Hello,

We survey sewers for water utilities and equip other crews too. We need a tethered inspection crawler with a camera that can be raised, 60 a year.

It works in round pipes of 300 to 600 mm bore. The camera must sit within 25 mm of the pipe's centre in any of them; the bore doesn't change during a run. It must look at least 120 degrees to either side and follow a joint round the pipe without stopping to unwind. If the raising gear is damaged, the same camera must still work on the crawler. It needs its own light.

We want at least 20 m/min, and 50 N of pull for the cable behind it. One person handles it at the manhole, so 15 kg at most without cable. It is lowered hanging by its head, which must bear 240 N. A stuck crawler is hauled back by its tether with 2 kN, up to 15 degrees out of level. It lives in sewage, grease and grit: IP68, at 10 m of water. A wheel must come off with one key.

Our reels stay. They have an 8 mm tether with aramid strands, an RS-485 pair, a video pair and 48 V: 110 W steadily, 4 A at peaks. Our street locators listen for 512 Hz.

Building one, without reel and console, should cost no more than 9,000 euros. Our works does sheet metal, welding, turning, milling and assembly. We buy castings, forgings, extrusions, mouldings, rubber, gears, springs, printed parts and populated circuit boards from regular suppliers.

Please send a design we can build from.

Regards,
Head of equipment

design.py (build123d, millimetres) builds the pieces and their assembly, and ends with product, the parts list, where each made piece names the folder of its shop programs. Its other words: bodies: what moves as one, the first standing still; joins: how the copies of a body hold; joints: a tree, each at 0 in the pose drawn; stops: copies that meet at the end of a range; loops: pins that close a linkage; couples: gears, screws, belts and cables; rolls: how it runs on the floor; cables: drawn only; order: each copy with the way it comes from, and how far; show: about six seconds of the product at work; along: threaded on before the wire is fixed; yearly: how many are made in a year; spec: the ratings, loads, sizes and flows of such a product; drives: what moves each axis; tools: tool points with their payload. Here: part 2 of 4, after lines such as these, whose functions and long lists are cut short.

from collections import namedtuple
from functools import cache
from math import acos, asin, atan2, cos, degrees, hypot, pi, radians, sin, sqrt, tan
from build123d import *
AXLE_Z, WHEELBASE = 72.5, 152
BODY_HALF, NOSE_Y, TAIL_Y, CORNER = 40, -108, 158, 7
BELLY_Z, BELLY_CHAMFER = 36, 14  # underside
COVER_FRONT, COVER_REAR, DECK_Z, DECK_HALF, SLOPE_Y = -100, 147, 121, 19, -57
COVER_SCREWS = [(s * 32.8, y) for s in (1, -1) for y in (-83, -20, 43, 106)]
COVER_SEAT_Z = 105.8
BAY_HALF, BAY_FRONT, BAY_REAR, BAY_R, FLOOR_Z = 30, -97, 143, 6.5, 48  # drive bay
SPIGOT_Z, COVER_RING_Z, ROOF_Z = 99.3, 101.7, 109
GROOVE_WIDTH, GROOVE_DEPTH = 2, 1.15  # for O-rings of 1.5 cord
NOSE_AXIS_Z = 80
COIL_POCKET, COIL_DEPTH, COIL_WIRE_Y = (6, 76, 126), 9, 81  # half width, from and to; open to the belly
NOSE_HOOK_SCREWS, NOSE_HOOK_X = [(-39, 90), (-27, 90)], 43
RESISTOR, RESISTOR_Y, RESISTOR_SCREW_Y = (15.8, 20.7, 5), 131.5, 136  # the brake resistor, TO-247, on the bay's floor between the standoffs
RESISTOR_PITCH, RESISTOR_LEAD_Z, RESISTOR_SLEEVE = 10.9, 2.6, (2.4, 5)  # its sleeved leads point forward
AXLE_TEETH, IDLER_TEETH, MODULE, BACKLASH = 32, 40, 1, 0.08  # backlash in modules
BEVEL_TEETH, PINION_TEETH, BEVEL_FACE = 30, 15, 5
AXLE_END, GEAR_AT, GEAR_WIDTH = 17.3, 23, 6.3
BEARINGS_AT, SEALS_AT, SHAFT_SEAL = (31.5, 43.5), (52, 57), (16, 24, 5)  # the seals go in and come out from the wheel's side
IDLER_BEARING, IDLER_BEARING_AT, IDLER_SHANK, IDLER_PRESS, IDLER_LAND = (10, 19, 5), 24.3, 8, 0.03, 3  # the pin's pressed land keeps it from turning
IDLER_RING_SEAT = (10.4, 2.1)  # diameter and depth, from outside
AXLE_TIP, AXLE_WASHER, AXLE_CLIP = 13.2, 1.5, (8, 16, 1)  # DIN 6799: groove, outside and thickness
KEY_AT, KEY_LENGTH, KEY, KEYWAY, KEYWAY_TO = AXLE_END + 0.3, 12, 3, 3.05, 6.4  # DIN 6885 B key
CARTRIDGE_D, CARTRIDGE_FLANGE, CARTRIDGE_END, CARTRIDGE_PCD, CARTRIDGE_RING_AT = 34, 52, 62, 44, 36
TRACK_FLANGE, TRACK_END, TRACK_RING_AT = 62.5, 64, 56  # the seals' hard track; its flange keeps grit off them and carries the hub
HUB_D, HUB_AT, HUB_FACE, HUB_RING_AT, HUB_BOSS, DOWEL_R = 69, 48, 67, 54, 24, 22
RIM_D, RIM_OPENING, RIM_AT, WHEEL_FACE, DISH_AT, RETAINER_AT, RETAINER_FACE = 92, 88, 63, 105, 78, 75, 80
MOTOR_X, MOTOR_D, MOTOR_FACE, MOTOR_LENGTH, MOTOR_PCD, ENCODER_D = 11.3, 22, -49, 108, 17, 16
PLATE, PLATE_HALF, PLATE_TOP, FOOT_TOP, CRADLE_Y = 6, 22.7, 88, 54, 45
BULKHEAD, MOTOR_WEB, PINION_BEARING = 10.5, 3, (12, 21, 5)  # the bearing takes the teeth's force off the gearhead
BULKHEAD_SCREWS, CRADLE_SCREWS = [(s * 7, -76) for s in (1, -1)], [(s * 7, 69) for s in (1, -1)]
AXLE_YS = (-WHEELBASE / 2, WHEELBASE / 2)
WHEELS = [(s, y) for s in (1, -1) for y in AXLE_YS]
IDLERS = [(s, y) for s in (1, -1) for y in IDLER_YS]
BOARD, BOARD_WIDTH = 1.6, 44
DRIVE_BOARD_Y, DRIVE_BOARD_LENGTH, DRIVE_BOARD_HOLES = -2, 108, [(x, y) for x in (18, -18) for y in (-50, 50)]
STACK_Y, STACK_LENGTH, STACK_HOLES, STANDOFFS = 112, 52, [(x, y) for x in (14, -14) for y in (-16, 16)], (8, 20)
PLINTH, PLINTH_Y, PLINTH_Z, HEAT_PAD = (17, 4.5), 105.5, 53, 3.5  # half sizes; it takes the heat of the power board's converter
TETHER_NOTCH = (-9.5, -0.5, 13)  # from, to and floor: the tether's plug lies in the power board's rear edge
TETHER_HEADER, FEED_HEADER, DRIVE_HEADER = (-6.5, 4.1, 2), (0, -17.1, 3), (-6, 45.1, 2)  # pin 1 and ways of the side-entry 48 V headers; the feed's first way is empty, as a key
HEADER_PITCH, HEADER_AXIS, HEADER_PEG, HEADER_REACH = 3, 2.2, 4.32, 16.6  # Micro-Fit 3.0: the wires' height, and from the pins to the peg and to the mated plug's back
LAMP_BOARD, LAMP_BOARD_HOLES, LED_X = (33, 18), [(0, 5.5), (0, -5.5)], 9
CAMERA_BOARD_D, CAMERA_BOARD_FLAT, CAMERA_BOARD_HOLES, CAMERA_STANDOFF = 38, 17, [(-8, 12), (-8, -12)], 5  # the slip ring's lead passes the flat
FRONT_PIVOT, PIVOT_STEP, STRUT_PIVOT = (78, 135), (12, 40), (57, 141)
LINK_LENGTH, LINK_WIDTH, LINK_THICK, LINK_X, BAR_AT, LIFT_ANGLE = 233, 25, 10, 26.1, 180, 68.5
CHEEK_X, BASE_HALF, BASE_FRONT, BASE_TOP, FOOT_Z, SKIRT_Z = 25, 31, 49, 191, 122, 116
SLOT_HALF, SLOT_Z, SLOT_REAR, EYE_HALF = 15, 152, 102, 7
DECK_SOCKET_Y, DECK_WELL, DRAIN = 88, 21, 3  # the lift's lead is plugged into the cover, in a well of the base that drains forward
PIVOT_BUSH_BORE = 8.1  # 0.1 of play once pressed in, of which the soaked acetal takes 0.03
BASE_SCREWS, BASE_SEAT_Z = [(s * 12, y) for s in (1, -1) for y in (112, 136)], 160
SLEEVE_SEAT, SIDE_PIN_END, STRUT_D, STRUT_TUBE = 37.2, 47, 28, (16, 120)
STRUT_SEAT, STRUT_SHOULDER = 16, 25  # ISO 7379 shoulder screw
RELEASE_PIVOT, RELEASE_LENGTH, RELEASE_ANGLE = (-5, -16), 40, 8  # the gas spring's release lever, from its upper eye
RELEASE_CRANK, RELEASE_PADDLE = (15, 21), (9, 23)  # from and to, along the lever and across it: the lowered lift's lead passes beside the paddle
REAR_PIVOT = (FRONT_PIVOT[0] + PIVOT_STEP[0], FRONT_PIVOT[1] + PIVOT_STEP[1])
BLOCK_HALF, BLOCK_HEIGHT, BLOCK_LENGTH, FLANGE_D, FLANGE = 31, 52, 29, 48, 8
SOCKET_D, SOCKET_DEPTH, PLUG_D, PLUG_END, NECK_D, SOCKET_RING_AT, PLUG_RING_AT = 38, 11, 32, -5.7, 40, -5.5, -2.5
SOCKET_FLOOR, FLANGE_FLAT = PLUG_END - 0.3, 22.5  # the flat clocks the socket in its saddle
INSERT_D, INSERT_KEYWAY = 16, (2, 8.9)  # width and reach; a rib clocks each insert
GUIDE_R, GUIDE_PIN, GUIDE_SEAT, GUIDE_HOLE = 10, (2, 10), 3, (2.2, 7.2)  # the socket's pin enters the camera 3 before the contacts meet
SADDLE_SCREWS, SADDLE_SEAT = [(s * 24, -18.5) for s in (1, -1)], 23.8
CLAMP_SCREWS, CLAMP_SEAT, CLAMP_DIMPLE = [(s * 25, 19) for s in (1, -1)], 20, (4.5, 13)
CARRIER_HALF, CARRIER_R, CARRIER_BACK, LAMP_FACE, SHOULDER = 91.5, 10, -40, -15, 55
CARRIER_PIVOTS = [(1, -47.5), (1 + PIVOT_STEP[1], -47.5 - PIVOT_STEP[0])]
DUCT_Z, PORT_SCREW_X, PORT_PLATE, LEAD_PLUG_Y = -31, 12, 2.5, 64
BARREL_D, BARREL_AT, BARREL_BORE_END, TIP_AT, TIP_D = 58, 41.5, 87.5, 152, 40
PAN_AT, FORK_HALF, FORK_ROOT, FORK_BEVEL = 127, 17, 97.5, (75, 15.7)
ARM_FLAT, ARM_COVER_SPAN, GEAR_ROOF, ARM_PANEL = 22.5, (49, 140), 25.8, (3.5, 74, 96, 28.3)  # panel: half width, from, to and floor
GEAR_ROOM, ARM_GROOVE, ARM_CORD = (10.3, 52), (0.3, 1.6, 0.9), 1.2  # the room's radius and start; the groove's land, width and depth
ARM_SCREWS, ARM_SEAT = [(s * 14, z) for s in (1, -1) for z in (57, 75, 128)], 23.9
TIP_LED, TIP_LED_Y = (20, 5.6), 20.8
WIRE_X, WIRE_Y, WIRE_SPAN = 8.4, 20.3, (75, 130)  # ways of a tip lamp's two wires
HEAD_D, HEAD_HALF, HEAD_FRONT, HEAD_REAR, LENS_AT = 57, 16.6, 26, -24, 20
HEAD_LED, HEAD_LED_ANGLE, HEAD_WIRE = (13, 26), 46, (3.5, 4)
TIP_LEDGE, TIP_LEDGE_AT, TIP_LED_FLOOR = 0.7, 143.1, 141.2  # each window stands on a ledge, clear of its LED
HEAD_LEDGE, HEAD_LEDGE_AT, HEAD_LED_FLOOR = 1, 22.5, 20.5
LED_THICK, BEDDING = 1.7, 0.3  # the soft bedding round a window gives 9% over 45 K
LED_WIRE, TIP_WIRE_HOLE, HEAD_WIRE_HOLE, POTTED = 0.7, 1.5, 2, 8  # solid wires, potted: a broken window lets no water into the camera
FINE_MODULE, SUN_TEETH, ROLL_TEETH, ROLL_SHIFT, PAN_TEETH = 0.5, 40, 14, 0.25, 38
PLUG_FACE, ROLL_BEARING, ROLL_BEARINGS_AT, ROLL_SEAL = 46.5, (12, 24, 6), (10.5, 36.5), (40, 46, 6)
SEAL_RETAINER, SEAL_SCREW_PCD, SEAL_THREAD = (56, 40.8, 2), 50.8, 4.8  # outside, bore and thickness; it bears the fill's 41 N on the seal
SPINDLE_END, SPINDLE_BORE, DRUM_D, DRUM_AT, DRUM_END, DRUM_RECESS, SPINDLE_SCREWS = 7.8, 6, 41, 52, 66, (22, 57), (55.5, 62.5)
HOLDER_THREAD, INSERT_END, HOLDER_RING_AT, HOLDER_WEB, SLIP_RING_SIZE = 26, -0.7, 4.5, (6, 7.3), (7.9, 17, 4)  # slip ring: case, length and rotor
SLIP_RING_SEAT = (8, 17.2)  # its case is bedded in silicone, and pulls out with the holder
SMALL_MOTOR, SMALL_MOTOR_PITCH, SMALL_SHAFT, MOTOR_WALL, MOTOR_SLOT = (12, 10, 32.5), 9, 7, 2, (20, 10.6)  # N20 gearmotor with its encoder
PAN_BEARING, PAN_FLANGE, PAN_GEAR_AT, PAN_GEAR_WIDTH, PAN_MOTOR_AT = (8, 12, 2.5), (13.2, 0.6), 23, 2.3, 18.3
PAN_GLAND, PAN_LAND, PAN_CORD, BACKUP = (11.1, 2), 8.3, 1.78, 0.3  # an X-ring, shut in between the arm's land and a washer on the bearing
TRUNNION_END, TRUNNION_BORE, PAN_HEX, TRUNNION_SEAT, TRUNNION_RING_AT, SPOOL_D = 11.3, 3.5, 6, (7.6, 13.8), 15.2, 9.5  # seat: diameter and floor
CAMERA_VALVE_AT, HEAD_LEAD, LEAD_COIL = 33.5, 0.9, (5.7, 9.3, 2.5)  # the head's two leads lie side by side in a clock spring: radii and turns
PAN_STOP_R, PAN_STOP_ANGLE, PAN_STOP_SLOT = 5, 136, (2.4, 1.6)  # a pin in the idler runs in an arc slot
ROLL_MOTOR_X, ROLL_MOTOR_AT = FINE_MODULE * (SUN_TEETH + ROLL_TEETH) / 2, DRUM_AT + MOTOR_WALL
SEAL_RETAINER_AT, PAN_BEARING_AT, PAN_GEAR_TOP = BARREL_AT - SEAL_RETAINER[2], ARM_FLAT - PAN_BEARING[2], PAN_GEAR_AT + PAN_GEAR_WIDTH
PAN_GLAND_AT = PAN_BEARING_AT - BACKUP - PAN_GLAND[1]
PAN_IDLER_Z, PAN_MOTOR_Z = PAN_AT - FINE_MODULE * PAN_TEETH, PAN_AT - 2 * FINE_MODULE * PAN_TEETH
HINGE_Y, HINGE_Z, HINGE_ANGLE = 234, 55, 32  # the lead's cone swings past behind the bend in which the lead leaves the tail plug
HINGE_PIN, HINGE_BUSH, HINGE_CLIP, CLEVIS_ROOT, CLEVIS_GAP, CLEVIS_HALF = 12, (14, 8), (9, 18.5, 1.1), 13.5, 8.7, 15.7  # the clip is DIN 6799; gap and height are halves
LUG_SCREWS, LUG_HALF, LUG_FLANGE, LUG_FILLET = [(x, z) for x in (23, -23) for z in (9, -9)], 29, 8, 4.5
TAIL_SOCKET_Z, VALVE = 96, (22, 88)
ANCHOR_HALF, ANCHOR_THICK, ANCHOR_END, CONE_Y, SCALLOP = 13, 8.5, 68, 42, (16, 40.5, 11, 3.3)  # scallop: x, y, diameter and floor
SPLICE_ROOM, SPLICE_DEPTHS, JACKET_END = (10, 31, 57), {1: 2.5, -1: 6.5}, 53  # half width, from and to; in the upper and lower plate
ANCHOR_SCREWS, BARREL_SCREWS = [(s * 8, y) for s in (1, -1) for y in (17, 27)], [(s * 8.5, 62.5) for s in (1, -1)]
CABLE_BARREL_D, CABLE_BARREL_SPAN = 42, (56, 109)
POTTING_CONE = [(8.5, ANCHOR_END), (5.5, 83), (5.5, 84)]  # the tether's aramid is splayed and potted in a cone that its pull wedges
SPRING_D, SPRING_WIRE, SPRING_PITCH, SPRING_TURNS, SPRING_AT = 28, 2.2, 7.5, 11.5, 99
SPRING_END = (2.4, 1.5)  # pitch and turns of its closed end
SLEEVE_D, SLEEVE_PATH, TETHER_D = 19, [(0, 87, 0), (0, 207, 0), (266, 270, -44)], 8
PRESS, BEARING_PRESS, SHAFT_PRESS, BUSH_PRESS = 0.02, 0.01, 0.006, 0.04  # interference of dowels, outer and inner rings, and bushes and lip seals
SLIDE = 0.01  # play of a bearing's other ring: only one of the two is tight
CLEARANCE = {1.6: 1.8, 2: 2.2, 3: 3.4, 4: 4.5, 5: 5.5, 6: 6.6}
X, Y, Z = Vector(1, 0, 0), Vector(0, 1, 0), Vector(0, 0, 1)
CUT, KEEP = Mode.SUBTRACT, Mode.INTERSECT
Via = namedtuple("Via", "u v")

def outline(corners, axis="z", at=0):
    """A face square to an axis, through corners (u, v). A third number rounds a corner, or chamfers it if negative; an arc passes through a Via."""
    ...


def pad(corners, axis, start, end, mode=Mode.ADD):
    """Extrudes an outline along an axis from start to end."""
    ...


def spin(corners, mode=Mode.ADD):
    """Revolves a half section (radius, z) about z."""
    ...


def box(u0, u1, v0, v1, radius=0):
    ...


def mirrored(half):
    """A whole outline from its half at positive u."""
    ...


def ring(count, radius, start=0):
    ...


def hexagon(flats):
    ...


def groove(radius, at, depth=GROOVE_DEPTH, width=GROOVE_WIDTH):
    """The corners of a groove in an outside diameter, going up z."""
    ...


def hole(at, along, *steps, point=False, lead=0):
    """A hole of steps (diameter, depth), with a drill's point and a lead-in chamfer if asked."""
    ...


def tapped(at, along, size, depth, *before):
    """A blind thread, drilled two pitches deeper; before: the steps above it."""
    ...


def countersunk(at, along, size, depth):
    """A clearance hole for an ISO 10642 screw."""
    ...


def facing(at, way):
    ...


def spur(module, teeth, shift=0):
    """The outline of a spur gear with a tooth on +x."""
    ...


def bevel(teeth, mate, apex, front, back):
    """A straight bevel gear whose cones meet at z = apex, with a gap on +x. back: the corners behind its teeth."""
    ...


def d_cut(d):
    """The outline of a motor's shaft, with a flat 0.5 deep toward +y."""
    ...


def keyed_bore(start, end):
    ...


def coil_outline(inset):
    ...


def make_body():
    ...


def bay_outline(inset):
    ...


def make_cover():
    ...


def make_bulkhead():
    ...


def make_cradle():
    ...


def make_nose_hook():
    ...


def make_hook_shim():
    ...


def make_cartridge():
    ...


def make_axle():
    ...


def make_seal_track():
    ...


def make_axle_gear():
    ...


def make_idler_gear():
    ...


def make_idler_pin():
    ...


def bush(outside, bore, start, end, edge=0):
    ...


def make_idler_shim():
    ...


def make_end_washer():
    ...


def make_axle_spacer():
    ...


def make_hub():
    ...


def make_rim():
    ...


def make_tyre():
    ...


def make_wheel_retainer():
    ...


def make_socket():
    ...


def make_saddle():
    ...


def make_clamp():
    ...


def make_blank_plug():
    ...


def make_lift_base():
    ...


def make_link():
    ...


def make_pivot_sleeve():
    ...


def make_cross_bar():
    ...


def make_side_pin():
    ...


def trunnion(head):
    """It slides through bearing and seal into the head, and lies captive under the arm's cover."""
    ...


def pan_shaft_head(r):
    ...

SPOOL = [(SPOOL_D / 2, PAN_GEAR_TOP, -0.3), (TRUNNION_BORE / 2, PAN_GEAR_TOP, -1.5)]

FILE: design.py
def make_pan_shaft():
    with BuildPart() as shaft:
        pad(spur(FINE_MODULE, PAN_TEETH), "z", PAN_GEAR_AT, PAN_GEAR_TOP)
        trunnion(pan_shaft_head(8))
        hole((0, 0, PAN_GEAR_AT), Z, (TRUNNION_BORE, PAN_GEAR_WIDTH))
    return shaft.part


def make_pan_pivot():
    with BuildPart() as pivot:  # the head's leads turn with it, leave by the slot and wind round its spool
        trunnion(SPOOL)
        pad([(-2.2, -2.2, 2.2), (7, -2.2), (7, 2.2), (-2.2, 2.2, 2.2)], "z", PAN_GEAR_AT, PAN_GEAR_TOP, CUT)
    return pivot.part


def spindle_blank():
    shoulder, clip, r, drum = ROLL_BEARINGS_AT[1] + ROLL_BEARING[2], ROLL_BEARINGS_AT[0] - 0.55, (ROLL_BEARING[0] - SLIDE) / 2, DRUM_D / 2 - 0.04
    (seat, depth), (recess, floor), bore = SLIP_RING_SEAT, DRUM_RECESS, SPINDLE_BORE / 2
    return [(seat / 2, SPINDLE_END, -0.3), (r, SPINDLE_END, -0.4), *groove(r, clip, r - 5.75, 1.1), (r, shoulder), (7, shoulder), (7, DRUM_AT), (drum, DRUM_AT, -0.3), (drum, DRUM_END, -0.3),
            (recess / 2, DRUM_END, -0.5), (recess / 2, floor), (bore, floor), (bore, SPINDLE_END + depth), (seat / 2, SPINDLE_END + depth)]


def motor_holes(at, along, across, depth, *counterbore):
    """Shaft and screw holes of an N20 gearmotor."""
    hole(at, along, (4.1, depth))
    for s in (1, -1):
        hole(Vector(at) + across * s * SMALL_MOTOR_PITCH / 2, along, *counterbore, (CLEARANCE[1.6], depth))


def make_spindle():
    with BuildPart() as spindle:  # its drum carries the barrel, up to a shoulder
        spin(spindle_blank())
        pad([(ROLL_MOTOR_X - 6.2, -7.5, 3.5), (25, -7.5), (25, 7.5), (ROLL_MOTOR_X - 6.2, 7.5, 3.5)], "z", ROLL_MOTOR_AT, DRUM_END, CUT)
        motor_holes((ROLL_MOTOR_X, 0, DRUM_AT), Z, Y, MOTOR_WALL)
        for x, y in CAMERA_BOARD_HOLES:
            tapped((x, y, DRUM_END), -Z, 2, 5)
        for s in (1, -1):
            for z in SPINDLE_SCREWS:
                tapped((0, s * DRUM_D / 2, z), Y * -s, 3, 5)
    return spindle.part


def make_bearing_spacer():
    with BuildPart() as spacer:  # its groove and hole let the fill gas into the camera
        start, end, bore, r = ROLL_BEARINGS_AT[0] + ROLL_BEARING[2], ROLL_BEARINGS_AT[1], 10.3, ROLL_BEARING[1] / 2 - 0.05
        spin([(bore, start), (r, start), *groove(r, CAMERA_VALVE_AT, 0.4, 4), (r, end), (bore, end)])
        hole((0, -r, CAMERA_VALVE_AT), Y, (3, 3))
    return spacer.part


HOLDER_SPANNER = ring(2, 10.5, 45)  # too small for the guide pin to enter


def insert_rib(inset=0):
    width, reach = INSERT_KEYWAY
    return box(0, reach - inset, inset - width / 2, width / 2 - inset, 0.8)


def make_slip_ring_holder():
    with BuildPart() as holder:  # screws out with insert and slip ring; the room behind the insert takes its solder cups and wires
        r, end, rotor, seat = ROLL_BEARING[1] / 2 - 0.03, ROLL_BEARINGS_AT[0], SLIP_RING_SIZE[2] / 2 + 0.025, INSERT_D / 2
        spin([(seat, PLUG_END, -0.3), (HOLDER_THREAD / 2, PLUG_END, -0.5), (HOLDER_THREAD / 2, INSERT_END - 0.3, -0.5), (r, INSERT_END - 0.3), *groove(r, HOLDER_RING_AT), (r, end, -0.4), (10.3, end),
              (10.3, HOLDER_WEB[1]), (rotor, HOLDER_WEB[1]), (rotor, HOLDER_WEB[0]), (seat - 1, HOLDER_WEB[0]), (seat - 1, INSERT_END), (seat, INSERT_END)])
        pad(insert_rib(), "z", PLUG_END, INSERT_END, CUT)
        hole((0, GUIDE_R, PLUG_END), Z, GUIDE_HOLE, point=True, lead=0.3)
        for x, y in HOLDER_SPANNER:
            hole((x, y, PLUG_END), Z, (1.5, 2), point=True)
    return holder.part


def barrel_blank():
    r, drop = BARREL_D / 2, (BARREL_D - TIP_D) / 2
    nose = ((TIP_AT - PAN_AT) ** 2 + drop ** 2) / 2 / drop
    seat, floor = ROLL_SEAL[1] / 2, BARREL_AT + ROLL_SEAL[2]
    return [(0, BARREL_BORE_END), (NECK_D / 2, BARREL_BORE_END), (NECK_D / 2, DRUM_END), (DRUM_D / 2, DRUM_END), (DRUM_D / 2, floor, -0.5), (seat, floor), (seat, BARREL_AT, -0.5),
            (r, BARREL_AT, 1), (r, PAN_AT), Via(r - nose + sqrt(nose ** 2 - 12 ** 2), PAN_AT + 12), (TIP_D / 2, TIP_AT), (0, TIP_AT)]


def tip_led_outline(s, inset=0):
    a, b = TIP_LED[0] / 2 - inset, TIP_LED[1] / 2 - inset
    return box(-a, a, s * TIP_LED_Y - b, s * TIP_LED_Y + b, b)


def stop_slot():
    half, end = PAN_STOP_SLOT[0] / 2, radians(PAN_STOP_ANGLE)
    at = lambda out, angle, ahead=0: ((PAN_STOP_R + out) * cos(angle) - ahead * sin(angle), PAN_IDLER_Z + (PAN_STOP_R + out) * sin(angle) + ahead * cos(angle))
    return [at(half, -end), Via(*at(half, 0)), at(half, end), Via(*at(0, end, half)), at(-half, end), Via(*at(-half, 0)), at(-half, -end), Via(*at(0, -end, -half))]


def gear_room(grow=0):
    r = GEAR_ROOM[0] + grow
    return box(-r, r, GEAR_ROOM[1] - grow, PAN_AT + r, r)


SEAL_SCREWS = ring(4, SEAL_SCREW_PCD / 2, 45)


def make_seal_retainer():
    with BuildPart() as retainer:
        outside, bore, thick = SEAL_RETAINER
        spin(box(bore / 2, outside / 2, 0, thick))
        for x, y in SEAL_SCREWS:
            countersunk((x, y, 0), Z, 2, thick)
    return retainer.part


def make_barrel():
    with BuildPart() as barrel:
        spin(barrel_blank())
        for x, y in SEAL_SCREWS:
            tapped((x, y, BARREL_AT), Z, 2, SEAL_THREAD)
        pad(mirrored([(FORK_BEVEL[1], FORK_ROOT), (BARREL_D / 2, FORK_BEVEL[0]), (40, FORK_BEVEL[0]), (40, TIP_AT)]), "y", -FORK_HALF, FORK_HALF, CUT)
        for s in (1, -1):
            pad(box(-30, 30, *ARM_COVER_SPAN), "y", s * ARM_FLAT, s * 30, CUT)
            hole((0, s * ARM_FLAT, PAN_AT), Y * -s, (PAN_FLANGE[0] + 0.3, PAN_FLANGE[1]), (PAN_BEARING[1] - BEARING_PRESS, PAN_BEARING[2] + BACKUP),
                 (PAN_GLAND[0], ARM_FLAT - PAN_GLAND_AT), (PAN_LAND, ARM_FLAT - FORK_HALF))
            land, width, depth = ARM_GROOVE  # closed on both sides, for the cover's O-ring
            extrude(outline(gear_room(land + width), "y", s * ARM_FLAT) - outline(gear_room(land), "y", s * ARM_FLAT), depth, dir=Y * -s, mode=CUT)
            for z in SPINDLE_SCREWS:
                hole((0, s * ARM_FLAT, z), Y * -s, (CLEARANCE[3], 4))
            for x, z in ARM_SCREWS:
                if z > FORK_ROOT:
                    hole((x, s * ARM_FLAT, z), Y * -s, (2, 6))
                else:
                    tapped((x, s * ARM_FLAT, z), Y * -s, 2, 4.4)
            pad(tip_led_outline(s), "z", TIP_LEDGE_AT, TIP_AT, CUT)
            pad(tip_led_outline(s, TIP_LEDGE), "z", TIP_LED_FLOOR, TIP_LEDGE_AT, CUT)
            for x in (WIRE_X, -WIRE_X):
                pad(box(x - 1.1, x + 1.1, *WIRE_SPAN, 1.1), "y", s * (WIRE_Y - 1), s * ARM_FLAT, CUT)
                hole((x, s * WIRE_Y, TIP_LED_FLOOR), -Z, (TIP_WIRE_HOLE, TIP_LED_FLOOR - WIRE_SPAN[1] + 1.1))
                hole((x, s * ARM_FLAT, WIRE_SPAN[0] + 2), Y * -s, (1.8, 6))
        long, wide = MOTOR_SLOT[0] / 2, MOTOR_SLOT[1] / 2
        pad(box(-long, long, PAN_MOTOR_Z - wide, PAN_MOTOR_Z + wide, wide), "y", -ARM_FLAT, PAN_MOTOR_AT, CUT)
        motor_holes((0, ARM_FLAT, PAN_MOTOR_Z), -Y, X, 6, (3.3, ARM_FLAT - PAN_MOTOR_AT - MOTOR_WALL))
        hole((0, ARM_FLAT, PAN_IDLER_Z), -Y, (3 - PRESS, 4.1), point=True)
        pad(stop_slot(), "y", ARM_FLAT - PAN_STOP_SLOT[1], ARM_FLAT, CUT)
    return barrel.part


def arm_outline():
    start, end = ARM_COVER_SPAN[0] + 0.1, ARM_COVER_SPAN[1] - 0.1
    return mirrored([(17.2, start), (17.2, 129), (13.5, end)])


def make_arm_cover():
    with BuildPart() as cover:
        spin(barrel_blank())
        pad(arm_outline(), "y", ARM_FLAT, 30, KEEP)
        pad(gear_room(), "y", ARM_FLAT, GEAR_ROOF, CUT)
        half, start, end, floor = ARM_PANEL
        pad(box(-half, half, start, end, 1.6), "y", floor, 30, CUT)
        for x, z in ARM_SCREWS:
            hole((x, 30, z), -Y, (4.2, 30 - ARM_SEAT), (CLEARANCE[2], 8))
    return cover.part


def make_tip_window():
    with BuildPart() as window:
        spin(barrel_blank())
        pad(tip_led_outline(1, BEDDING), "z", TIP_LEDGE_AT, TIP_AT, KEEP)
    return window.part


def on_head(z):
    return sqrt(HEAD_D ** 2 / 4 - z ** 2), z


def head_blank():
    rear, nut = HEAD_REAR, LENS_AT + 2
    return [(13.7, rear), on_head(rear), Via(*on_head(0)), on_head(HEAD_FRONT), (10, HEAD_FRONT), (10, nut + 1.5), (10.2, nut + 1.5), (10.2, nut), (9.05, nut), (9.05, LENS_AT - 0.8), (6.5, LENS_AT - 0.8), (6.5, 15), (11, 15),
            (11, rear + 8), (12.2, rear + 8), (12.2, rear + 6), (12, rear + 6), (12, rear + GROOVE_DEPTH), (13.7, rear + GROOVE_DEPTH)]


def head_led_outline(inset=0):
    return box(inset - HEAD_LED[0] / 2, HEAD_LED[0] / 2 - inset, inset - HEAD_LED[1] / 2, HEAD_LED[1] / 2 - inset, 4.5 - inset)


def make_head():
    with BuildPart() as head:
        spin(head_blank())
        pad(box(-30, 30, -30, 30), "y", -HEAD_HALF, HEAD_HALF, KEEP)
        pad(hexagon(PAN_HEX), "y", -HEAD_HALF, HEAD_HALF, CUT)
        for s in (1, -1):
            hole((0, s * HEAD_HALF, 0), Y * -s, (TRUNNION_SEAT[0], HEAD_HALF - TRUNNION_SEAT[1]), lead=0.3)
            turn = Rot(0, s * HEAD_LED_ANGLE, 0)
            for inset, floor in ((0, HEAD_LEDGE_AT), (HEAD_LEDGE, HEAD_LED_FLOOR)):
                extrude(turn * outline(head_led_outline(inset), "z", floor), HEAD_D / 2 - floor + 1, dir=Plane(turn).z_dir, mode=CUT)
            for y in (HEAD_WIRE[1], -HEAD_WIRE[1]):  # ways of the lamp's two wires
                hole((turn * Pos(s * HEAD_WIRE[0], y, HEAD_LED_FLOOR)).position, Plane(turn).z_dir * -1, (HEAD_WIRE_HOLE, 12))
    return head.part


def make_head_window():
    with BuildPart() as window:
        Sphere(HEAD_D / 2, rotation=(90, 0, 0))
        pad(head_led_outline(BEDDING), "z", HEAD_LEDGE_AT, HEAD_D, KEEP)
    return window.part


def make_head_cap():
    with BuildPart() as cap:
        edge = HEAD_REAR - 0.6
        spin([(0, -HEAD_D / 2 + 0.3), on_head(-HEAD_D / 2 + 0.3), Via(*on_head(-26.5)), on_head(edge), (on_head(edge)[0], HEAD_REAR), (11.3, HEAD_REAR), (11.3, HEAD_REAR + 1.6), (12, HEAD_REAR + 1.6), (12, HEAD_REAR + 5.8, -0.7), (0, HEAD_REAR + 5.8)])
        for x, y in ring(2, 3):
            hole((x, y, -HEAD_D / 2), Z, (2, 3.5), point=True)
    return cap.part


def make_lens_nut():
    with BuildPart() as nut:
        spin([(7, LENS_AT + 2), (10, LENS_AT + 2, -0.4), (10, HEAD_FRONT, -0.4), (7.4, HEAD_FRONT)])
        for x, y in ring(2, 8.5, 90):
            hole((x, y, HEAD_FRONT), -Z, (1, 1.5), point=True)
    return nut.part


# ======== Cable end

def make_tail_lug():
    with BuildPart() as lug:  # a clevis: the pin hands a pull out of plane to both ears
        face = TAIL_Y - HINGE_Y
        pad(mirrored([(LUG_HALF, face), (LUG_HALF, face + LUG_FLANGE), (ANCHOR_HALF, face + LUG_FLANGE, LUG_FILLET), (ANCHOR_HALF, ANCHOR_HALF, ANCHOR_HALF)]), "z", -CLEVIS_HALF, CLEVIS_HALF)
        pad(box(-LUG_HALF, LUG_HALF, -CLEVIS_GAP, CLEVIS_GAP), "y", -CLEVIS_ROOT, ANCHOR_HALF, CUT)
        hole((0, 0, CLEVIS_HALF), -Z, (HINGE_PIN, 2 * CLEVIS_HALF), lead=0.4)
        for x, z in LUG_SCREWS:
            hole((x, face, z), Y, (CLEARANCE[6], LUG_FLANGE))
    return lug.part


def make_hinge_pin():
    with BuildPart() as pin:
        r, (root, _, thick) = HINGE_PIN / 2 - 0.02, HINGE_CLIP
        spin([(0, -CLEVIS_HALF - 3.5), (r, -CLEVIS_HALF - 3.5, -0.8), *groove(r, -CLEVIS_HALF - 0.05 - thick / 2, r - root / 2, thick + 0.05), (r, CLEVIS_HALF), (8, CLEVIS_HALF), (8, CLEVIS_HALF + 2, -0.5), (0, CLEVIS_HALF + 2)])
    return pin.part


def splice_room(s, mode):
    """The room for the splices and the tether's groove, above (s = 1) or below the anchor's parting."""
    (half, start, end), groove_half = SPLICE_ROOM, TETHER_D / 2 + 0.3
    pad(box(-half, half, start, end, 3.5), "z", 0, s * SPLICE_DEPTHS[s], mode)
    pad(mirrored([(groove_half, CONE_Y, groove_half), (groove_half, ANCHOR_END)]), "z", 0, s * groove_half, mode)


def anchor_plate(s):
    """Half of the tether's anchor, above (s = 1) or below its parting."""
    pad(mirrored([(ANCHOR_HALF, -ANCHOR_HALF, ANCHOR_HALF), (ANCHOR_HALF, ANCHOR_END)]), "z", 0, s * ANCHOR_THICK)
    splice_room(s, CUT)
    hole((0, 0, 0), Z * s, (HINGE_BUSH[0], ANCHOR_THICK), lead=0.3)

def make_upper_anchor():
    with BuildPart() as plate:
        anchor_plate(1)
        hole((0, CONE_Y, 0), Z, (14, ANCHOR_THICK))
        for s in (1, -1):
            hole((s * SCALLOP[0], SCALLOP[1], ANCHOR_THICK), -Z, (SCALLOP[2], ANCHOR_THICK - SCALLOP[3]))
        for x, y in ANCHOR_SCREWS:
            hole((x, y, ANCHOR_THICK), -Z, (8, 4.3), (CLEARANCE[4], ANCHOR_THICK))
        for x, y in BARREL_SCREWS:
            hole((x, y, 0), Z, (4, ANCHOR_THICK))
    return plate.part


def make_lower_anchor():
    with BuildPart() as plate:
        anchor_plate(-1)
        for x, y in ANCHOR_SCREWS:
            hole((x, y, 0), -Z, (4, ANCHOR_THICK))
        for x, y in BARREL_SCREWS:
            hole((x, y, 0), -Z, (CLEARANCE[4], ANCHOR_THICK))
    return plate.part


def make_lead_cone():
    with BuildPart() as cone:
        seat = ANCHOR_THICK
        spin([(5, 3), (7, 3, -0.7), (7, seat - 1.6), (6.3, seat - 1.6), (6.3, seat), (12.8, seat), (12.8, seat + 0.6), (8.5, 17), (7.5, 25, -0.4), (5, 25, -0.4)])
    return cone.part


def cable_barrel_blank():
    (start, end), r = CABLE_BARREL_SPAN, CABLE_BARREL_D / 2
    return [(POTTING_CONE[0][0], start), (r, start, -0.5), (r, end, -0.8), (SPRING_D / 2 + 0.1, end, -0.5), (SPRING_D / 2 + 0.1, SPRING_AT), (SLEEVE_D / 2 + 0.05, SPRING_AT), (SLEEVE_D / 2 + 0.05, SLEEVE_PATH[0][1]),
            (4.5, SLEEVE_PATH[0][1]), (4.5, POTTING_CONE[-1][1]), *POTTING_CONE[::-1]]


def make_cable_barrel():
    with BuildPart() as barrel:
        start = CABLE_BARREL_SPAN[0]
        revolve(outline(cable_barrel_blank()), Axis.Y)
        pad(box(-25, 25, -ANCHOR_THICK, ANCHOR_THICK + 0.1), "y", start, ANCHOR_END, CUT)
        for s in (1, -1):
            pad([(s * ANCHOR_HALF, start), (s * ANCHOR_HALF, ANCHOR_END + 3, 7), (s * 23, ANCHOR_END + 20), (s * 23, start)], "z", -25, 25, CUT)
        for x, y in BARREL_SCREWS:
            hole((x, y, -25), Z, (7.5, 12), (CLEARANCE[4], 25))
    return barrel.part


def make_relief_spring():
    with BuildPart() as spring:
        radius, (pitch, turns), length = (SPRING_D - SPRING_WIRE) / 2, SPRING_END, SPRING_PITCH * SPRING_TURNS
        coil = Edge.make_helix(SPRING_PITCH, length, radius)
        end = Pos(0, 0, length) * Rot(0, 0, 360 * SPRING_TURNS) * Edge.make_helix(pitch, pitch * turns, radius)
        sweep(Face(Wire.make_circle(SPRING_WIRE / 2, Plane(coil @ 0, z_dir=coil % 0))), Wire([coil, end]), is_frenet=True)
    return spring.part


# ======== Boards, bare

def board(corners, holes, d, *headers):
    """headers: each 48 V header, and the way along y that it faces."""
    with BuildPart() as plate:
        pad(corners, "z", 0, BOARD)
        for x, y in holes:
            hole((x, y, 0), Z, (d, BOARD))
        for (x, y, ways), way in headers:
            hole((x + way * HEADER_PITCH * (ways - 1) / 2, y + way * HEADER_PEG, 0), Z, (3, BOARD))
    return plate.part


DRIVE_BOARD_EDGE = box(-BOARD_WIDTH / 2, BOARD_WIDTH / 2, -DRIVE_BOARD_LENGTH / 2, DRIVE_BOARD_LENGTH / 2, 2)
STACK_EDGE = box(-BOARD_WIDTH / 2, BOARD_WIDTH / 2, -STACK_LENGTH / 2, STACK_LENGTH / 2, 2)
POWER_BOARD_EDGE = [*STACK_EDGE[:3], (TETHER_NOTCH[1], STACK_LENGTH / 2), (TETHER_NOTCH[1], TETHER_NOTCH[2], 1), (TETHER_NOTCH[0], TETHER_NOTCH[2], 1), (TETHER_NOTCH[0], STACK_LENGTH / 2), STACK_EDGE[3]]
LAMP_BOARD_EDGE = box(-LAMP_BOARD[0] / 2, LAMP_BOARD[0] / 2, -LAMP_BOARD[1] / 2, LAMP_BOARD[1] / 2, 4)
NOTCH = sqrt(CAMERA_BOARD_D ** 2 / 4 - 7 ** 2)
FLAT_HALF = sqrt(CAMERA_BOARD_D ** 2 / 4 - CAMERA_BOARD_FLAT ** 2)
CAMERA_BOARD_EDGE = [(NOTCH, 7), Via(*ring(1, CAMERA_BOARD_D / 2, 45)[0]), (FLAT_HALF, CAMERA_BOARD_FLAT), (-FLAT_HALF, CAMERA_BOARD_FLAT), Via(-CAMERA_BOARD_D / 2, 0),
                     (NOTCH, -7), (ROLL_MOTOR_X - 6, -7, 1.5), (ROLL_MOTOR_X - 6, 7, 1.5)]


def make_drive_board():
    return board(DRIVE_BOARD_EDGE, DRIVE_BOARD_HOLES, 3.2, (DRIVE_HEADER, 1))


def make_power_board():
    return board(POWER_BOARD_EDGE, STACK_HOLES, 3.2, (TETHER_HEADER, 1), (FEED_HEADER, -1))


def make_control_board():
    return board(STACK_EDGE, STACK_HOLES, 3.2)


def make_lamp_board():
    return board(LAMP_BOARD_EDGE, LAMP_BOARD_HOLES, 2.2)


def make_camera_board():
    return board(CAMERA_BOARD_EDGE, CAMERA_BOARD_HOLES, 2.2)


# ======== Bought parts

HEADS = {"ISO4762": {1.6: (3, 1.6, 1.5), 2: (3.8, 2, 1.5), 3: (5.5, 3, 2.5), 4: (7, 4, 3), 5: (8.5, 5, 4), 6: (10, 6, 5)},
         "ISO7380": {3: (5.7, 1.65, 2), 4: (7.6, 2.2, 2.5), 5: (9.5, 2.75, 3), 6: (10.5, 3.3, 4)},
         "ISO10642": {2: (4.48, 1.24, 1.3), 3: (6.72, 1.86, 2), 6: (13.44, 3.72, 4)}, "ISO4026": {4: (4, 0, 2)}}


@cache
def screw(name):
    standard, size = name.split(" M")
    size, length = map(float, size.split("x"))
    (d, height, key), r = HEADS[standard][size], size / 2
    head = {"ISO4762": [(r, 0), (d / 2, 0), (d / 2, height, -0.1 * height), (0, height)], "ISO10642": [(r, -height), (d / 2, 0), (0, 0)], "ISO4026": [(r, 0), (0, 0)],
            "ISO7380": [(r, 0), (d / 2, 0), (d / 2, 0.15 * height), Via(0.39 * d, 0.68 * height), (0.21 * d, height), (0, height)]}[standard]
    with BuildPart() as part:
        spin([(0, -length), (r, -length, -0.1 * size), *head])
        pad(hexagon(key), "z", head[-1][1], head[-1][1] - 0.5 * size, CUT)
    return part.part


def revolved(corners, *flats):
    """A turned bought part; flats: hexagons (across flats, from, to)."""
    with BuildPart() as part:
        spin(corners)
        for across, start, end in flats:
            pad(hexagon(across), "z", start, end)
            if bore := min(c[0] for c in corners):
                hole((0, 0, start), Z, (2 * bore, end - start))
    return part.part


@cache
def bearing_ring(bore, outside, width, inner):
    ring_wall = 0.32 * (outside - bore) / 2
    return bush(bore + 2 * ring_wall, bore, 0, width, 0.2) if inner else bush(outside, bore + 2 * ring_wall + 0.2, 0, width, 0.2)


@cache
def o_ring(bore, cord):
    with BuildPart() as part:
        Torus((bore + cord) / 2, cord / 2)
    return part.part


@cache
def dowel(d, length):
    return revolved([(0, 0), (d / 2, 0, -0.1 * d), (d / 2, length, -0.1 * d), (0, length)])


def bent_ring(corners, axis, at, cord):
    """An O-ring as it lies in a groove that isn't round."""
    with BuildPart() as part:
        path = outline(corners, axis, at).outer_wire()
        sweep(Face(Wire.make_circle(cord / 2, Plane(path @ 0, z_dir=path % 0))), path)
    return part.part


def parallel_key():
    with BuildPart() as key:
        pad(box(-KEY / 2, KEY / 2, KEY_AT, KEY_AT + KEY_LENGTH), "x", 3.2, 3.2 + KEY)
    return key.part


def bevel_wheel():
    with BuildPart() as wheel:
        bevel(BEVEL_TEETH, PINION_TEETH, MOTOR_X, AXLE_END, [(14, GEAR_AT), (0, GEAR_AT)])
        keyed_bore(AXLE_END, GEAR_AT)
    return wheel.part


def bevel_pinion():
    with BuildPart() as pinion:
        bevel(PINION_TEETH, BEVEL_TEETH, 0, 10.9, [(6 + SHAFT_PRESS / 2, 16), (6 + SHAFT_PRESS / 2, 21.5, -0.3), (0, 21.5)])
        pad(d_cut(6.04), "z", 10, 22, CUT)
    return pinion.part


def gearmotor(d, length, pilot, shaft, size, screws, tail):
    """The case of a gearmotor: its face on z = 0, its length down -z."""
    with BuildPart() as motor:
        spin([(0, -length), *tail, (d / 2, -0.42 * length), (d / 2 - 0.3, -0.41 * length), (d / 2, -0.4 * length), (d / 2, 0, -0.3), (pilot / 2, 0), (pilot / 2, 1), (shaft / 2 + 0.05, 1), (shaft / 2 + 0.05, -8), (0, -8)])
        for x, y in screws:
            hole((x, y, 0), -Z, (size, 5))
    return motor.part


def drive_motor():
    shoulder = MOTOR_FACE - CRADLE_Y + 0.2
    return gearmotor(MOTOR_D, MOTOR_LENGTH, 11.96, 6, 2, ring(3, MOTOR_PCD / 2, 90), [(ENCODER_D / 2, -MOTOR_LENGTH, -1), (ENCODER_D / 2, shoulder), (MOTOR_D / 2, shoulder, -0.5)])


def small_motor():
    """An N20 gearmotor: gearbox, flattened can and encoder."""
    with BuildPart() as motor:
        wide, flat, length = SMALL_MOTOR
        spin([(0, -length), (4, -length), (4, -27.5), (wide / 2 - 0.1, -27.5, -0.5), (wide / 2 - 0.1, -12.5), (2, -12.5), (2, 0.7), (0, 0.7)])
        pad(box(-wide / 2, wide / 2, -flat / 2, flat / 2), "z", -length, 1, KEEP)
        for start, end in ((-12.5, 0), (-29.5, -28.5)):
            pad(box(-wide / 2, wide / 2, -flat / 2, flat / 2, 0.5), "z", start, end)
        hole((0, 0, 1), -Z, (3.1, 9))
        for x, y in ring(2, SMALL_MOTOR_PITCH / 2):
            hole((x, y, 0), -Z, (1.6, 3))
    return motor.part


def motor_shaft(d, flat, end):
    with BuildPart() as shaft:
        spin(box(0, d / 2, -7.9, flat))
        pad(d_cut(d), "z", flat, end)
    return shaft.part


def insert(start, end, male):
    """A ribbed connector insert whose eight contacts lie on a circle at the plug's end."""
    with BuildPart() as part:
        spin(box(0, INSERT_D / 2 - 0.03, start, end))
        pad(insert_rib(0.05), "z", start, end)
        with Locations(*[(x, y, PLUG_END - 2) for x, y in ring(8, 5.5)]):
            Cylinder(0.5, 4 if male else 5, mode=Mode.ADD if male else CUT)
        if male:
            with Locations(*[(x, y, end + 1.5) for x, y in ring(8, 5.5)]):
                Cylinder(0.7, 3)  # solder cups
    return part.part


def standoff(size, length, stud):
    with BuildPart() as part:
        pad(hexagon(1.8 * size), "z", 0, length)
        spin(box(0, size / 2, -stud, 0))
        hole((0, 0, length), -Z, (size, min(7, length - 1)))
    return part.part


def strut_eye():
    with BuildPart() as eye:
        pad([(-8, -8, 3), (8, -8, 3), (8, STRUT_TUBE[0]), (-8, STRUT_TUBE[0])], "x", 0.2 - EYE_HALF, EYE_HALF - 0.2)
        hole((EYE_HALF, 0, 0), -X, (8.06, 2 * EYE_HALF))
    return eye.part


def strut_rod():
    with BuildPart() as rod:  # with its release head
        y, z = RELEASE_PIVOT
        spin(box(0, 5, -104, z - 7))
        pad([(-9, 9, 9), (-9, z - 8, 2), (9, z - 8, 2), (9, 9, 9)], "x", -6, 6)
        pad(box(-9, 9, z - 5.3, z + 3.05), "x", -2.1, 2.1, CUT)
        with Locations((0, y, z)):
            Cylinder(1.5, 12, rotation=(0, 90, 0))
        hole((6, 0, 0), -X, (10.04, 12))
    return rod.part


def release_lever():
    with BuildPart() as lever:
        (y, z), (inner, outer) = RELEASE_PIVOT, RELEASE_PADDLE
        start, end, tip = (y + length for length in (*RELEASE_CRANK, RELEASE_LENGTH))
        pad([(y - 3, z - 3, 3), (end, z - 3, 2), (end, z + 3), (y - 3, z + 3, 3)], "x", -2, 2)
        pad([(0, start), (outer, start, 10), (outer, tip, 3), (inner, tip, 3), (inner, end, 5), (0, end)], "z", z, z + 3)
        hole((2, y, z), -X, (3.06, 4))
    return lever.part


def shoulder_screw():
    with BuildPart() as part:
        tip = -STRUT_SHOULDER - 11
        spin([(0, tip), (3, tip, -0.6), (3, -STRUT_SHOULDER), (3.985, -STRUT_SHOULDER), (3.985, 0), (6.5, 0), (6.5, 5.5, -0.5), (0, 5.5)])
        pad(hexagon(4), "z", 5.5, 2.2, CUT)
    return part.part


def circlip():
    with BuildPart() as clip:
        spin(box(5.75, 7.6, 0, 1))
        pad(box(-0.7, 0.7, 0, 9), "z", 0, 1, CUT)
    return clip.part


def e_clip(root, outside, thick):
    """DIN 6799, open toward +x."""
    with BuildPart() as clip:
        spin(box(root / 2, outside / 2, 0, thick))
        pad([(0, -0.41 * root), (outside / 2, -0.41 * root), (outside / 2, 0.41 * root), (0, 0.41 * root)], "z", 0, thick, CUT)
    return clip.part


def lip_seal(shaft, outside, width):
    """A rotary seal whose lip looks toward z = 0."""
    heel, r = shaft / 2 + (outside - shaft) / 8, (outside + BUSH_PRESS) / 2
    return revolved([(shaft / 2, 0.15 * width), (heel, 0), (r, 0, -0.3), (r, width, -0.3), (heel, width), (shaft / 2, width / 2)])


def roll_seal():
    """Two sprung lips, one toward the water and one toward the gas; an O-ring seals its outside however it shrinks."""
    lip, r, width = NECK_D / 2 - 0.02, (ROLL_SEAL[1] + BUSH_PRESS) / 2, ROLL_SEAL[2]
    half = [(lip + 0.5, 2.4), (lip, 1.3), (lip, 0.6), (lip + 0.3, 0.2), (lip + 0.8, 0.2), (lip + 1.1, 1.3), (r - 1, 1.3), (r - 1, 0), (r, 0, -0.3)]
    return revolved([*half, *groove(r, width / 2), *[(c[0], width - c[1], *c[2:]) for c in reversed(half)]])


def x_ring():
    """A pan seal, whose four lobes seal both ways, about the middle of its gland."""
    middle, half = (PAN_BEARING[0] + PAN_GLAND[0]) / 4, PAN_CORD / 2
    corners = []
    for c, s in ring(4, 1):
        at = lambda u, v: (middle + u * c - v * s, u * s + v * c)
        corners += [at(half, 0.4), (*at(half, half), 0.35), at(0.4, half), Via(*at(0, half - 0.25))]
    return revolved(corners)


def tolerance_ring(bore, outside, width):
    return bush(outside + BUSH_PRESS, bore - BUSH_PRESS, 0, width)


def brake_resistor():
    with BuildPart() as resistor:
        (wide, long, high), (d, length) = RESISTOR, RESISTOR_SLEEVE
        pad(box(-wide / 2, wide / 2, -long / 2, long / 2), "z", 0, high)
        hole((0, RESISTOR_SCREW_Y - RESISTOR_Y, 0), Z, (3.6, high))
        with Locations(*[(s * RESISTOR_PITCH / 2, -(long + length) / 2, RESISTOR_LEAD_Z) for s in (1, -1)]):
            Cylinder(d / 2, length, rotation=(90, 0, 0))
    return resistor.part


def tip_bedding():
    with BuildPart() as bedding:
        spin(barrel_blank())
        pad(tip_led_outline(1), "z", TIP_LEDGE_AT, TIP_AT, KEEP)
        pad(tip_led_outline(1, BEDDING), "z", TIP_LEDGE_AT, TIP_AT, CUT)
    return bedding.part


def head_bedding():
    with BuildPart() as bedding:
        Sphere(HEAD_D / 2, rotation=(90, 0, 0))
        pad(head_led_outline(), "z", HEAD_LEDGE_AT, HEAD_D, KEEP)
        pad(head_led_outline(BEDDING), "z", HEAD_LEDGE_AT, HEAD_D, CUT)
    return bedding.part


def splice_potting():
    with BuildPart() as resin:
        for s in SPLICE_DEPTHS:
            splice_room(s, Mode.ADD)
        hole((0, CONE_Y, ANCHOR_THICK), -Z, (16, ANCHOR_THICK - SPLICE_DEPTHS[1]))
        hole((0, ANCHOR_END, 0), -Y, (TETHER_D, ANCHOR_END - JACKET_END))
        hole((0, CONE_Y, SPLICE_DEPTHS[1]), -Z, (TETHER_D, SPLICE_DEPTHS[1]))
    return resin.part


def block(corners, start, end, *more):
    with BuildPart() as part:
        pad(corners, "z", start, end)
        for turned in more:
            spin(turned)
    return part.part


def tether_sleeve():
    with BuildPart() as sleeve:
        with BuildLine(mode=Mode.PRIVATE) as line:
            FilletPolyline(*SLEEVE_PATH, radius=28)
        start = Plane(SLEEVE_PATH[0], z_dir=Y)
        sweep(Face(Wire.make_circle(SLEEVE_D / 2, start), [Wire.make_circle(5.5, start)]), line.wire())
    return sleeve.part


def tether_plug():
    ribs = [corner for z in range(46, 72, 5) for corner in ((12.5, z), (11.7, z + 0.6), (12.5, z + 1.2))]
    return revolved([(0, 24), (8, 24), (8, 12), (12.5, 12, -1), *ribs, (12.5, 75, -1), (10, 75), (10, 86, -2), (0, 86)], (22, 76, 84))


# ======== Where things stand

def along_link(pivot, distance, angle=LIFT_ANGLE):
    return pivot[0] - distance * cos(radians(angle)), pivot[1] + distance * sin(radians(angle))


LIFT_TOP = 180 - degrees(asin(LINK_WIDTH / hypot(*PIVOT_STEP)) + atan2(PIVOT_STEP[1], PIVOT_STEP[0]))  # the links of a side meet
FOOT_REACH = FRONT_PIVOT[0] - BASE_FRONT, FRONT_PIVOT[1] - FOOT_Z
LIFT_LOW = degrees(asin(LINK_WIDTH / 2 / hypot(*FOOT_REACH)) - atan2(FOOT_REACH[1], FOOT_REACH[0]))  # the front links land on the base's feet
FRONT_TOP, REAR_TOP = along_link(FRONT_PIVOT, LINK_LENGTH), along_link(REAR_PIVOT, LINK_LENGTH)
FRONT_BAR, REAR_BAR = along_link(FRONT_PIVOT, BAR_AT), along_link(REAR_PIVOT, BAR_AT)
STRUT_WAY = (Vector(0, *REAR_BAR) - Vector(0, *STRUT_PIVOT)).normalized()
STRUT = Location(Plane((0, *STRUT_PIVOT), X, STRUT_WAY))
NOSE = Location((0, NOSE_Y, NOSE_AXIS_Z), (90, 0, 0))
PAD = Location((0, FRONT_TOP[0] + CARRIER_PIVOTS[0][1], FRONT_TOP[1] - CARRIER_PIVOTS[0][0]), (90, 0, 0))
SOCKETS = (NOSE, PAD)
HALVES = (PAD, PAD * Rot(0, 0, 180))
HEAD = PAD * Pos(0, 0, PAN_AT)
HEAD_SIDES = [HEAD * Rot(0, s * HEAD_LED_ANGLE, 0) for s in (1, -1)]
ROLL_MOTOR = PAD * Pos(ROLL_MOTOR_X, 0, ROLL_MOTOR_AT) * Rot(180, 0, 90)
LEAD_ENDS = (PAD * facing((0, LEAD_PLUG_Y, CARRIER_BACK), -Z), Pos(0, DECK_SOCKET_Y, DECK_Z))
TAIL = Location((0, HINGE_Y, HINGE_Z), (0, 0, HINGE_ANGLE))
PIVOTS = [(s, *pivot) for pivot in (FRONT_PIVOT, REAR_PIVOT, FRONT_TOP, REAR_TOP) for s in (1, -1)]
MOTORS = [Location(Plane((s * MOTOR_X, MOTOR_FACE, AXLE_Z), X, -Y)) for s in (1, -1)]
PINIONS = [Location(Plane((s * MOTOR_X, AXLE_YS[0], AXLE_Z), X * s, Y)) for s in (1, -1)]
POWER_Z = FLOOR_Z + STANDOFFS[0]
CONTROL_Z = POWER_Z + BOARD + STANDOFFS[1]
CAMERA_BOARD_AT = DRUM_END + CAMERA_STANDOFF
STRUT_HEAD = Location(Plane((0, *REAR_BAR), X, STRUT_WAY))
HINGE = Pos(0, HINGE_Y, HINGE_Z)
HINGE_SWING = degrees(atan2(CLEVIS_ROOT, ANCHOR_HALF) + acos(ANCHOR_HALF / hypot(CLEVIS_ROOT, ANCHOR_HALF)))  # the anchor's flank meets the clevis's root


def side(s, y, z=AXLE_Z, at=0):
    """A frame on the left (s = 1) or right whose z points outward."""
    return Location((s * at, y, z), (0, 90 * s, 0))


def arm(s, z, at=0):
    """A frame in the camera's upper (s = 1) or lower arm whose z points outward."""
    return HALVES[s < 0] * Location((0, at, z), (-90, 0, 0))


def sideways(x):
    """A frame at x whose sketch axes are y and z."""
    return Location(Plane((x, 0, 0), Y, X))


def link_place(s, pivot):
    return Location(Plane((s * LINK_X, *pivot), (0, *along_link((0, 0), 1)), X * s))


SCREWS = {"Cover screw": "ISO4762 M3x8", "Foot screw": "ISO4762 M4x12", "Cartridge screw": "ISO4762 M3x10", "End screw": "ISO7380 M4x8", "Motor screw": "ISO4762 M2x6", "Board screw": "ISO7380 M3x6",
          "Wheel screw": "ISO10642 M6x16", "Nose hook screw": "ISO7380 M4x12", "Block screw": "ISO4762 M5x30", "Socket set screw": "ISO4026 M4x8", "Base screw": "ISO4762 M5x45", "Pivot screw": "ISO7380 M5x20",
          "Bar screw": "ISO7380 M6x20", "Side pin screw": "ISO4762 M6x30", "Head hook screw": "ISO4762 M6x25", "Window screw": "ISO4762 M3x10", "Port screw": "ISO10642 M3x8", "Small board screw": "ISO4762 M2x5",
          "Small motor screw": "ISO4762 M1.6x4", "Spindle screw": "ISO7380 M3x6", "Arm screw": "ISO4762 M2x5", "Lug screw": "ISO4762 M6x16", "Anchor screw": "ISO4762 M4x12", "Barrel screw": "ISO4762 M4x20",
          "Resistor screw": "ISO7380 M3x10", "Seal screw": "ISO10642 M2x6"}


def copies(shape, places):
    return [place * shape for place in places]


def screws(name, places):
    return copies(screw(SCREWS[name]), places)


if __name__ == "__main__":
    wheels, idlers = [side(*w) for w in WHEELS], [side(*i) for i in IDLERS]
    valve = revolved([(0, -6), (2.5, -6), (2.5, 0), (3.5, 0), (3.5, 7, -0.6), (0, 7)], (7.5, 0, 3))
    shaft_seals = (Pos(0, 0, SEALS_AT[0]), facing((0, 0, SEALS_AT[1] + SHAFT_SEAL[2]), -Z))  # back to back: one holds the gas in, one the water out
    pinion_bearings = [m * Pos(0, 0, BULKHEAD - PINION_BEARING[2]) for m in MOTORS]
    case, rotor = SLIP_RING_SIZE[0] / 2, SLIP_RING_SIZE[2] / 2
    pan_race, pan_flange = PAN_BEARING[1] / 2, PAN_BEARING[2] - PAN_FLANGE[1]
    assembly = Compound(children=[
        Location() * make_body(),  # Body
        Location() * make_cover(),  # Cover
        Location() * bent_ring(bay_outline(GROOVE_DEPTH / 2), "z", COVER_RING_Z, 1.5),  # Cover ring
        *screws("Cover screw", [Pos(x, y, COVER_SEAT_Z) for x, y in COVER_SCREWS]),  # Cover screw
        *copies(make_hook_shim(), [sideways(BODY_HALF), sideways(-NOSE_HOOK_X)]),  # Hook shim
        *copies(make_nose_hook(), [sideways(NOSE_HOOK_X), sideways(-NOSE_HOOK_X - 4)]),  # Nose hook
        *screws("Nose hook screw", [side(s, y, z, NOSE_HOOK_X + 4) for s in (1, -1) for y, z in NOSE_HOOK_SCREWS]),  # Nose hook screw
        *copies(valve, [facing((VALVE[0], TAIL_Y, VALVE[1]), Y), PAD * facing((0, 1 - NECK_D / 2, CAMERA_VALVE_AT), -Y)]),  # Fill valve

        *copies(make_cartridge(), wheels),  # Cartridge
        *copies(o_ring(31.5, 1.5), [w * Pos(0, 0, CARTRIDGE_RING_AT) for w in wheels]),  # Cartridge ring
        *screws("Cartridge screw", [w * Pos(x, y, BODY_HALF + 4) for w in wheels for x, y in ring(4, CARTRIDGE_PCD / 2, 45)]),  # Cartridge screw
        *copies(lip_seal(*SHAFT_SEAL), [w * q for w in wheels for q in shaft_seals]),  # Shaft seal
        *copies(make_seal_track(), wheels),  # Seal track
        *copies(o_ring(10, 1), [w * Pos(0, 0, TRACK_RING_AT) for w in wheels]),  # Track ring
        *copies(bearing_ring(12, 28, 8, False), [w * Pos(0, 0, z) for w in wheels for z in BEARINGS_AT]),  # Axle bearing outer
        *copies(bearing_ring(12, 28, 8, True), [w * Pos(0, 0, z) for w in wheels for z in BEARINGS_AT]),  # Axle bearing inner
        *copies(make_axle(), wheels),  # Axle
        *copies(parallel_key(), wheels),  # Key
        *copies(make_axle_gear(), wheels),  # Axle gear
        *copies(bevel_wheel(), wheels[0::2]),  # Bevel wheel
        *copies(make_axle_spacer(), wheels[1::2]),  # Axle spacer
        *copies(bush(16, 10.05, AXLE_END - AXLE_WASHER, AXLE_END), wheels),  # Axle washer
        *copies(e_clip(*AXLE_CLIP), [side(s, y, at=AXLE_END - AXLE_WASHER - 0.05 - AXLE_CLIP[2]) * Rot(0, 0, 90 - 90 * s) for s, y in WHEELS]),  # Axle clip
        *copies(make_end_washer(), [i * Pos(0, 0, BODY_HALF) for i in idlers]),  # End washer
        *screws("End screw", [i * Pos(0, 0, BODY_HALF + 1.5) for i in idlers]),  # End screw
        *copies(make_idler_gear(), [side(s, y) * Rot(0, 0, 180 / IDLER_TEETH if y else 0) for s, y in IDLERS]),  # Idler gear
        *copies(bearing_ring(*IDLER_BEARING, False), [i * Pos(0, 0, IDLER_BEARING_AT) for i in idlers]),  # Idler bearing outer
        *copies(bearing_ring(*IDLER_BEARING, True), [i * Pos(0, 0, IDLER_BEARING_AT) for i in idlers]),  # Idler bearing inner
        *copies(make_idler_pin(), idlers),  # Idler pin
        *copies(make_idler_shim(), idlers),  # Idler shim
        *copies(o_ring(7.5, 1.5), [i * Pos(0, 0, BODY_HALF - IDLER_RING_SEAT[1] + 0.8) for i in idlers]),  # Idler ring
        *copies(make_hub(), wheels),  # Hub
        *copies(o_ring(64, 5), [w * Pos(0, 0, HUB_RING_AT) for w in wheels]),  # Hub ring
        *copies(dowel(5, 12), [w * Pos(x, y, HUB_FACE - 7) for w in wheels for x, y in ring(2, DOWEL_R)]),  # Wheel dowel
        *copies(make_rim(), wheels),  # Rim
        *copies(make_tyre(), [w * Pos(0, 0, WHEEL_FACE) for w in wheels]),  # Tyre
        *copies(make_wheel_retainer(), wheels),  # Wheel retainer
        *screws("Wheel screw", [w * Pos(0, 0, RETAINER_FACE - 0.05) for w in wheels]),  # Wheel screw

        Location() * make_bulkhead(),  # Bulkhead
        Location() * make_cradle(),  # Cradle
        *screws("Foot screw", [Pos(x, y, FOOT_TOP) for x, y in BULKHEAD_SCREWS + CRADLE_SCREWS]),  # Foot screw
        *copies(drive_motor(), MOTORS),  # Drive gearmotor
        *copies(motor_shaft(6, 5, 16), [m * Rot(0, 0, turn) for m, turn in zip(MOTORS, (180, 0))]),  # Drive shaft
        *copies(bevel_pinion(), PINIONS),  # Bevel pinion
        *copies(bearing_ring(*PINION_BEARING, False), pinion_bearings),  # Pinion bearing outer
        *copies(bearing_ring(*PINION_BEARING, True), pinion_bearings),  # Pinion bearing inner
        *screws("Motor screw", [m * Pos(x, y, MOTOR_WEB) for m in MOTORS for x, y in ring(3, MOTOR_PCD / 2, 90)]),  # Motor screw
        Location() * block(coil_outline(0.1), BELLY_Z + 0.1, BELLY_Z + COIL_DEPTH),  # Locating coil
        Pos(0, PLINTH_Y, (PLINTH_Z + POWER_Z - HEAT_PAD) / 2) * block(box(1 - PLINTH[0], PLINTH[0] - 1, 0.5 - PLINTH[1], PLINTH[1] - 0.5), 0, HEAT_PAD),  # Heat pad
        Pos(0, RESISTOR_Y, FLOOR_Z) * brake_resistor(),  # Brake resistor
        *screws("Resistor screw", [Pos(0, RESISTOR_SCREW_Y, FLOOR_Z + RESISTOR[2])]),  # Resistor screw
        Pos(0, DRIVE_BOARD_Y, PLATE_TOP) * make_drive_board(),  # Drive board
        Pos(0, STACK_Y, POWER_Z) * make_power_board(),  # Power board
        Pos(0, STACK_Y, CONTROL_Z) * make_control_board(),  # Control board
        *copies(standoff(3, STANDOFFS[0], 6), [Pos(x, STACK_Y + y, FLOOR_Z) for x, y in STACK_HOLES]),  # Short standoff

        *copies(standoff(3, STANDOFFS[1], 6), [Pos(x, STACK_Y + y, POWER_Z + BOARD) for x, y in STACK_HOLES]),  # Long standoff
        *screws("Board screw", [Pos(x, DRIVE_BOARD_Y + y, PLATE_TOP + BOARD) for x, y in DRIVE_BOARD_HOLES] + [Pos(x, STACK_Y + y, CONTROL_Z + BOARD) for x, y in STACK_HOLES]),  # Board screw

        *copies(make_socket(), SOCKETS),  # Socket
        *copies(o_ring(35.5, 1.5), [p * Pos(0, 0, SOCKET_RING_AT) for p in SOCKETS]),  # Socket ring
        *copies(insert(-14, SOCKET_FLOOR, False), SOCKETS),  # Socket insert
        *copies(dowel(*GUIDE_PIN), [p * Pos(0, GUIDE_R, SOCKET_FLOOR - GUIDE_SEAT) for p in SOCKETS]),  # Guide pin
        *screws("Socket set screw", [p * facing((0, PLUG_D / 2 - 0.03 + 8, FLANGE / 2), Y) for p in SOCKETS]),  # Socket set screw
        *copies(make_saddle(), SOCKETS),  # Saddle
        *copies(make_clamp(), SOCKETS),  # Clamp
        *screws("Block screw", [p * q for p in SOCKETS for q in [Pos(x, y, SADDLE_SEAT) for x, y in SADDLE_SCREWS] + [facing((x, CLAMP_SEAT, z), Y) for x, z in CLAMP_SCREWS]]),  # Block screw
        NOSE * make_blank_plug(),  # Blank plug
        *copies(o_ring(29.5, 1.5), [p * Pos(0, 0, PLUG_RING_AT) for p in SOCKETS]),  # Plug ring

        Location() * make_lift_base(),  # Lift base
        *screws("Base screw", [Pos(x, y, BASE_SEAT_Z) for x, y in BASE_SCREWS]),  # Base screw
        *copies(make_link(), [link_place(s, pivot) for pivot in (FRONT_PIVOT, REAR_PIVOT) for s in (1, -1)]),  # Link
        *copies(revolved([(PIVOT_BUSH_BORE / 2, -1), (7.5, -1), (7.5, 0), (5 + BUSH_PRESS / 2, 0), (5 + BUSH_PRESS / 2, LINK_THICK, -0.4), (PIVOT_BUSH_BORE / 2, LINK_THICK)]), [side(*p, LINK_X) for p in PIVOTS]),  # Pivot bush
        *copies(make_pivot_sleeve(), [side(*p) for p in PIVOTS]),  # Pivot sleeve
        *screws("Pivot screw", [side(*p, SLEEVE_SEAT) for p in PIVOTS]),  # Pivot screw
        *copies(make_cross_bar(), [side(1, *FRONT_BAR), side(1, *REAR_BAR)]),  # Cross bar
        *screws("Bar screw", [side(s, *FRONT_BAR, LINK_X + LINK_THICK) for s in (1, -1)]),  # Bar screw
        *copies(make_side_pin(), [side(s, *REAR_BAR) for s in (1, -1)]),  # Side pin
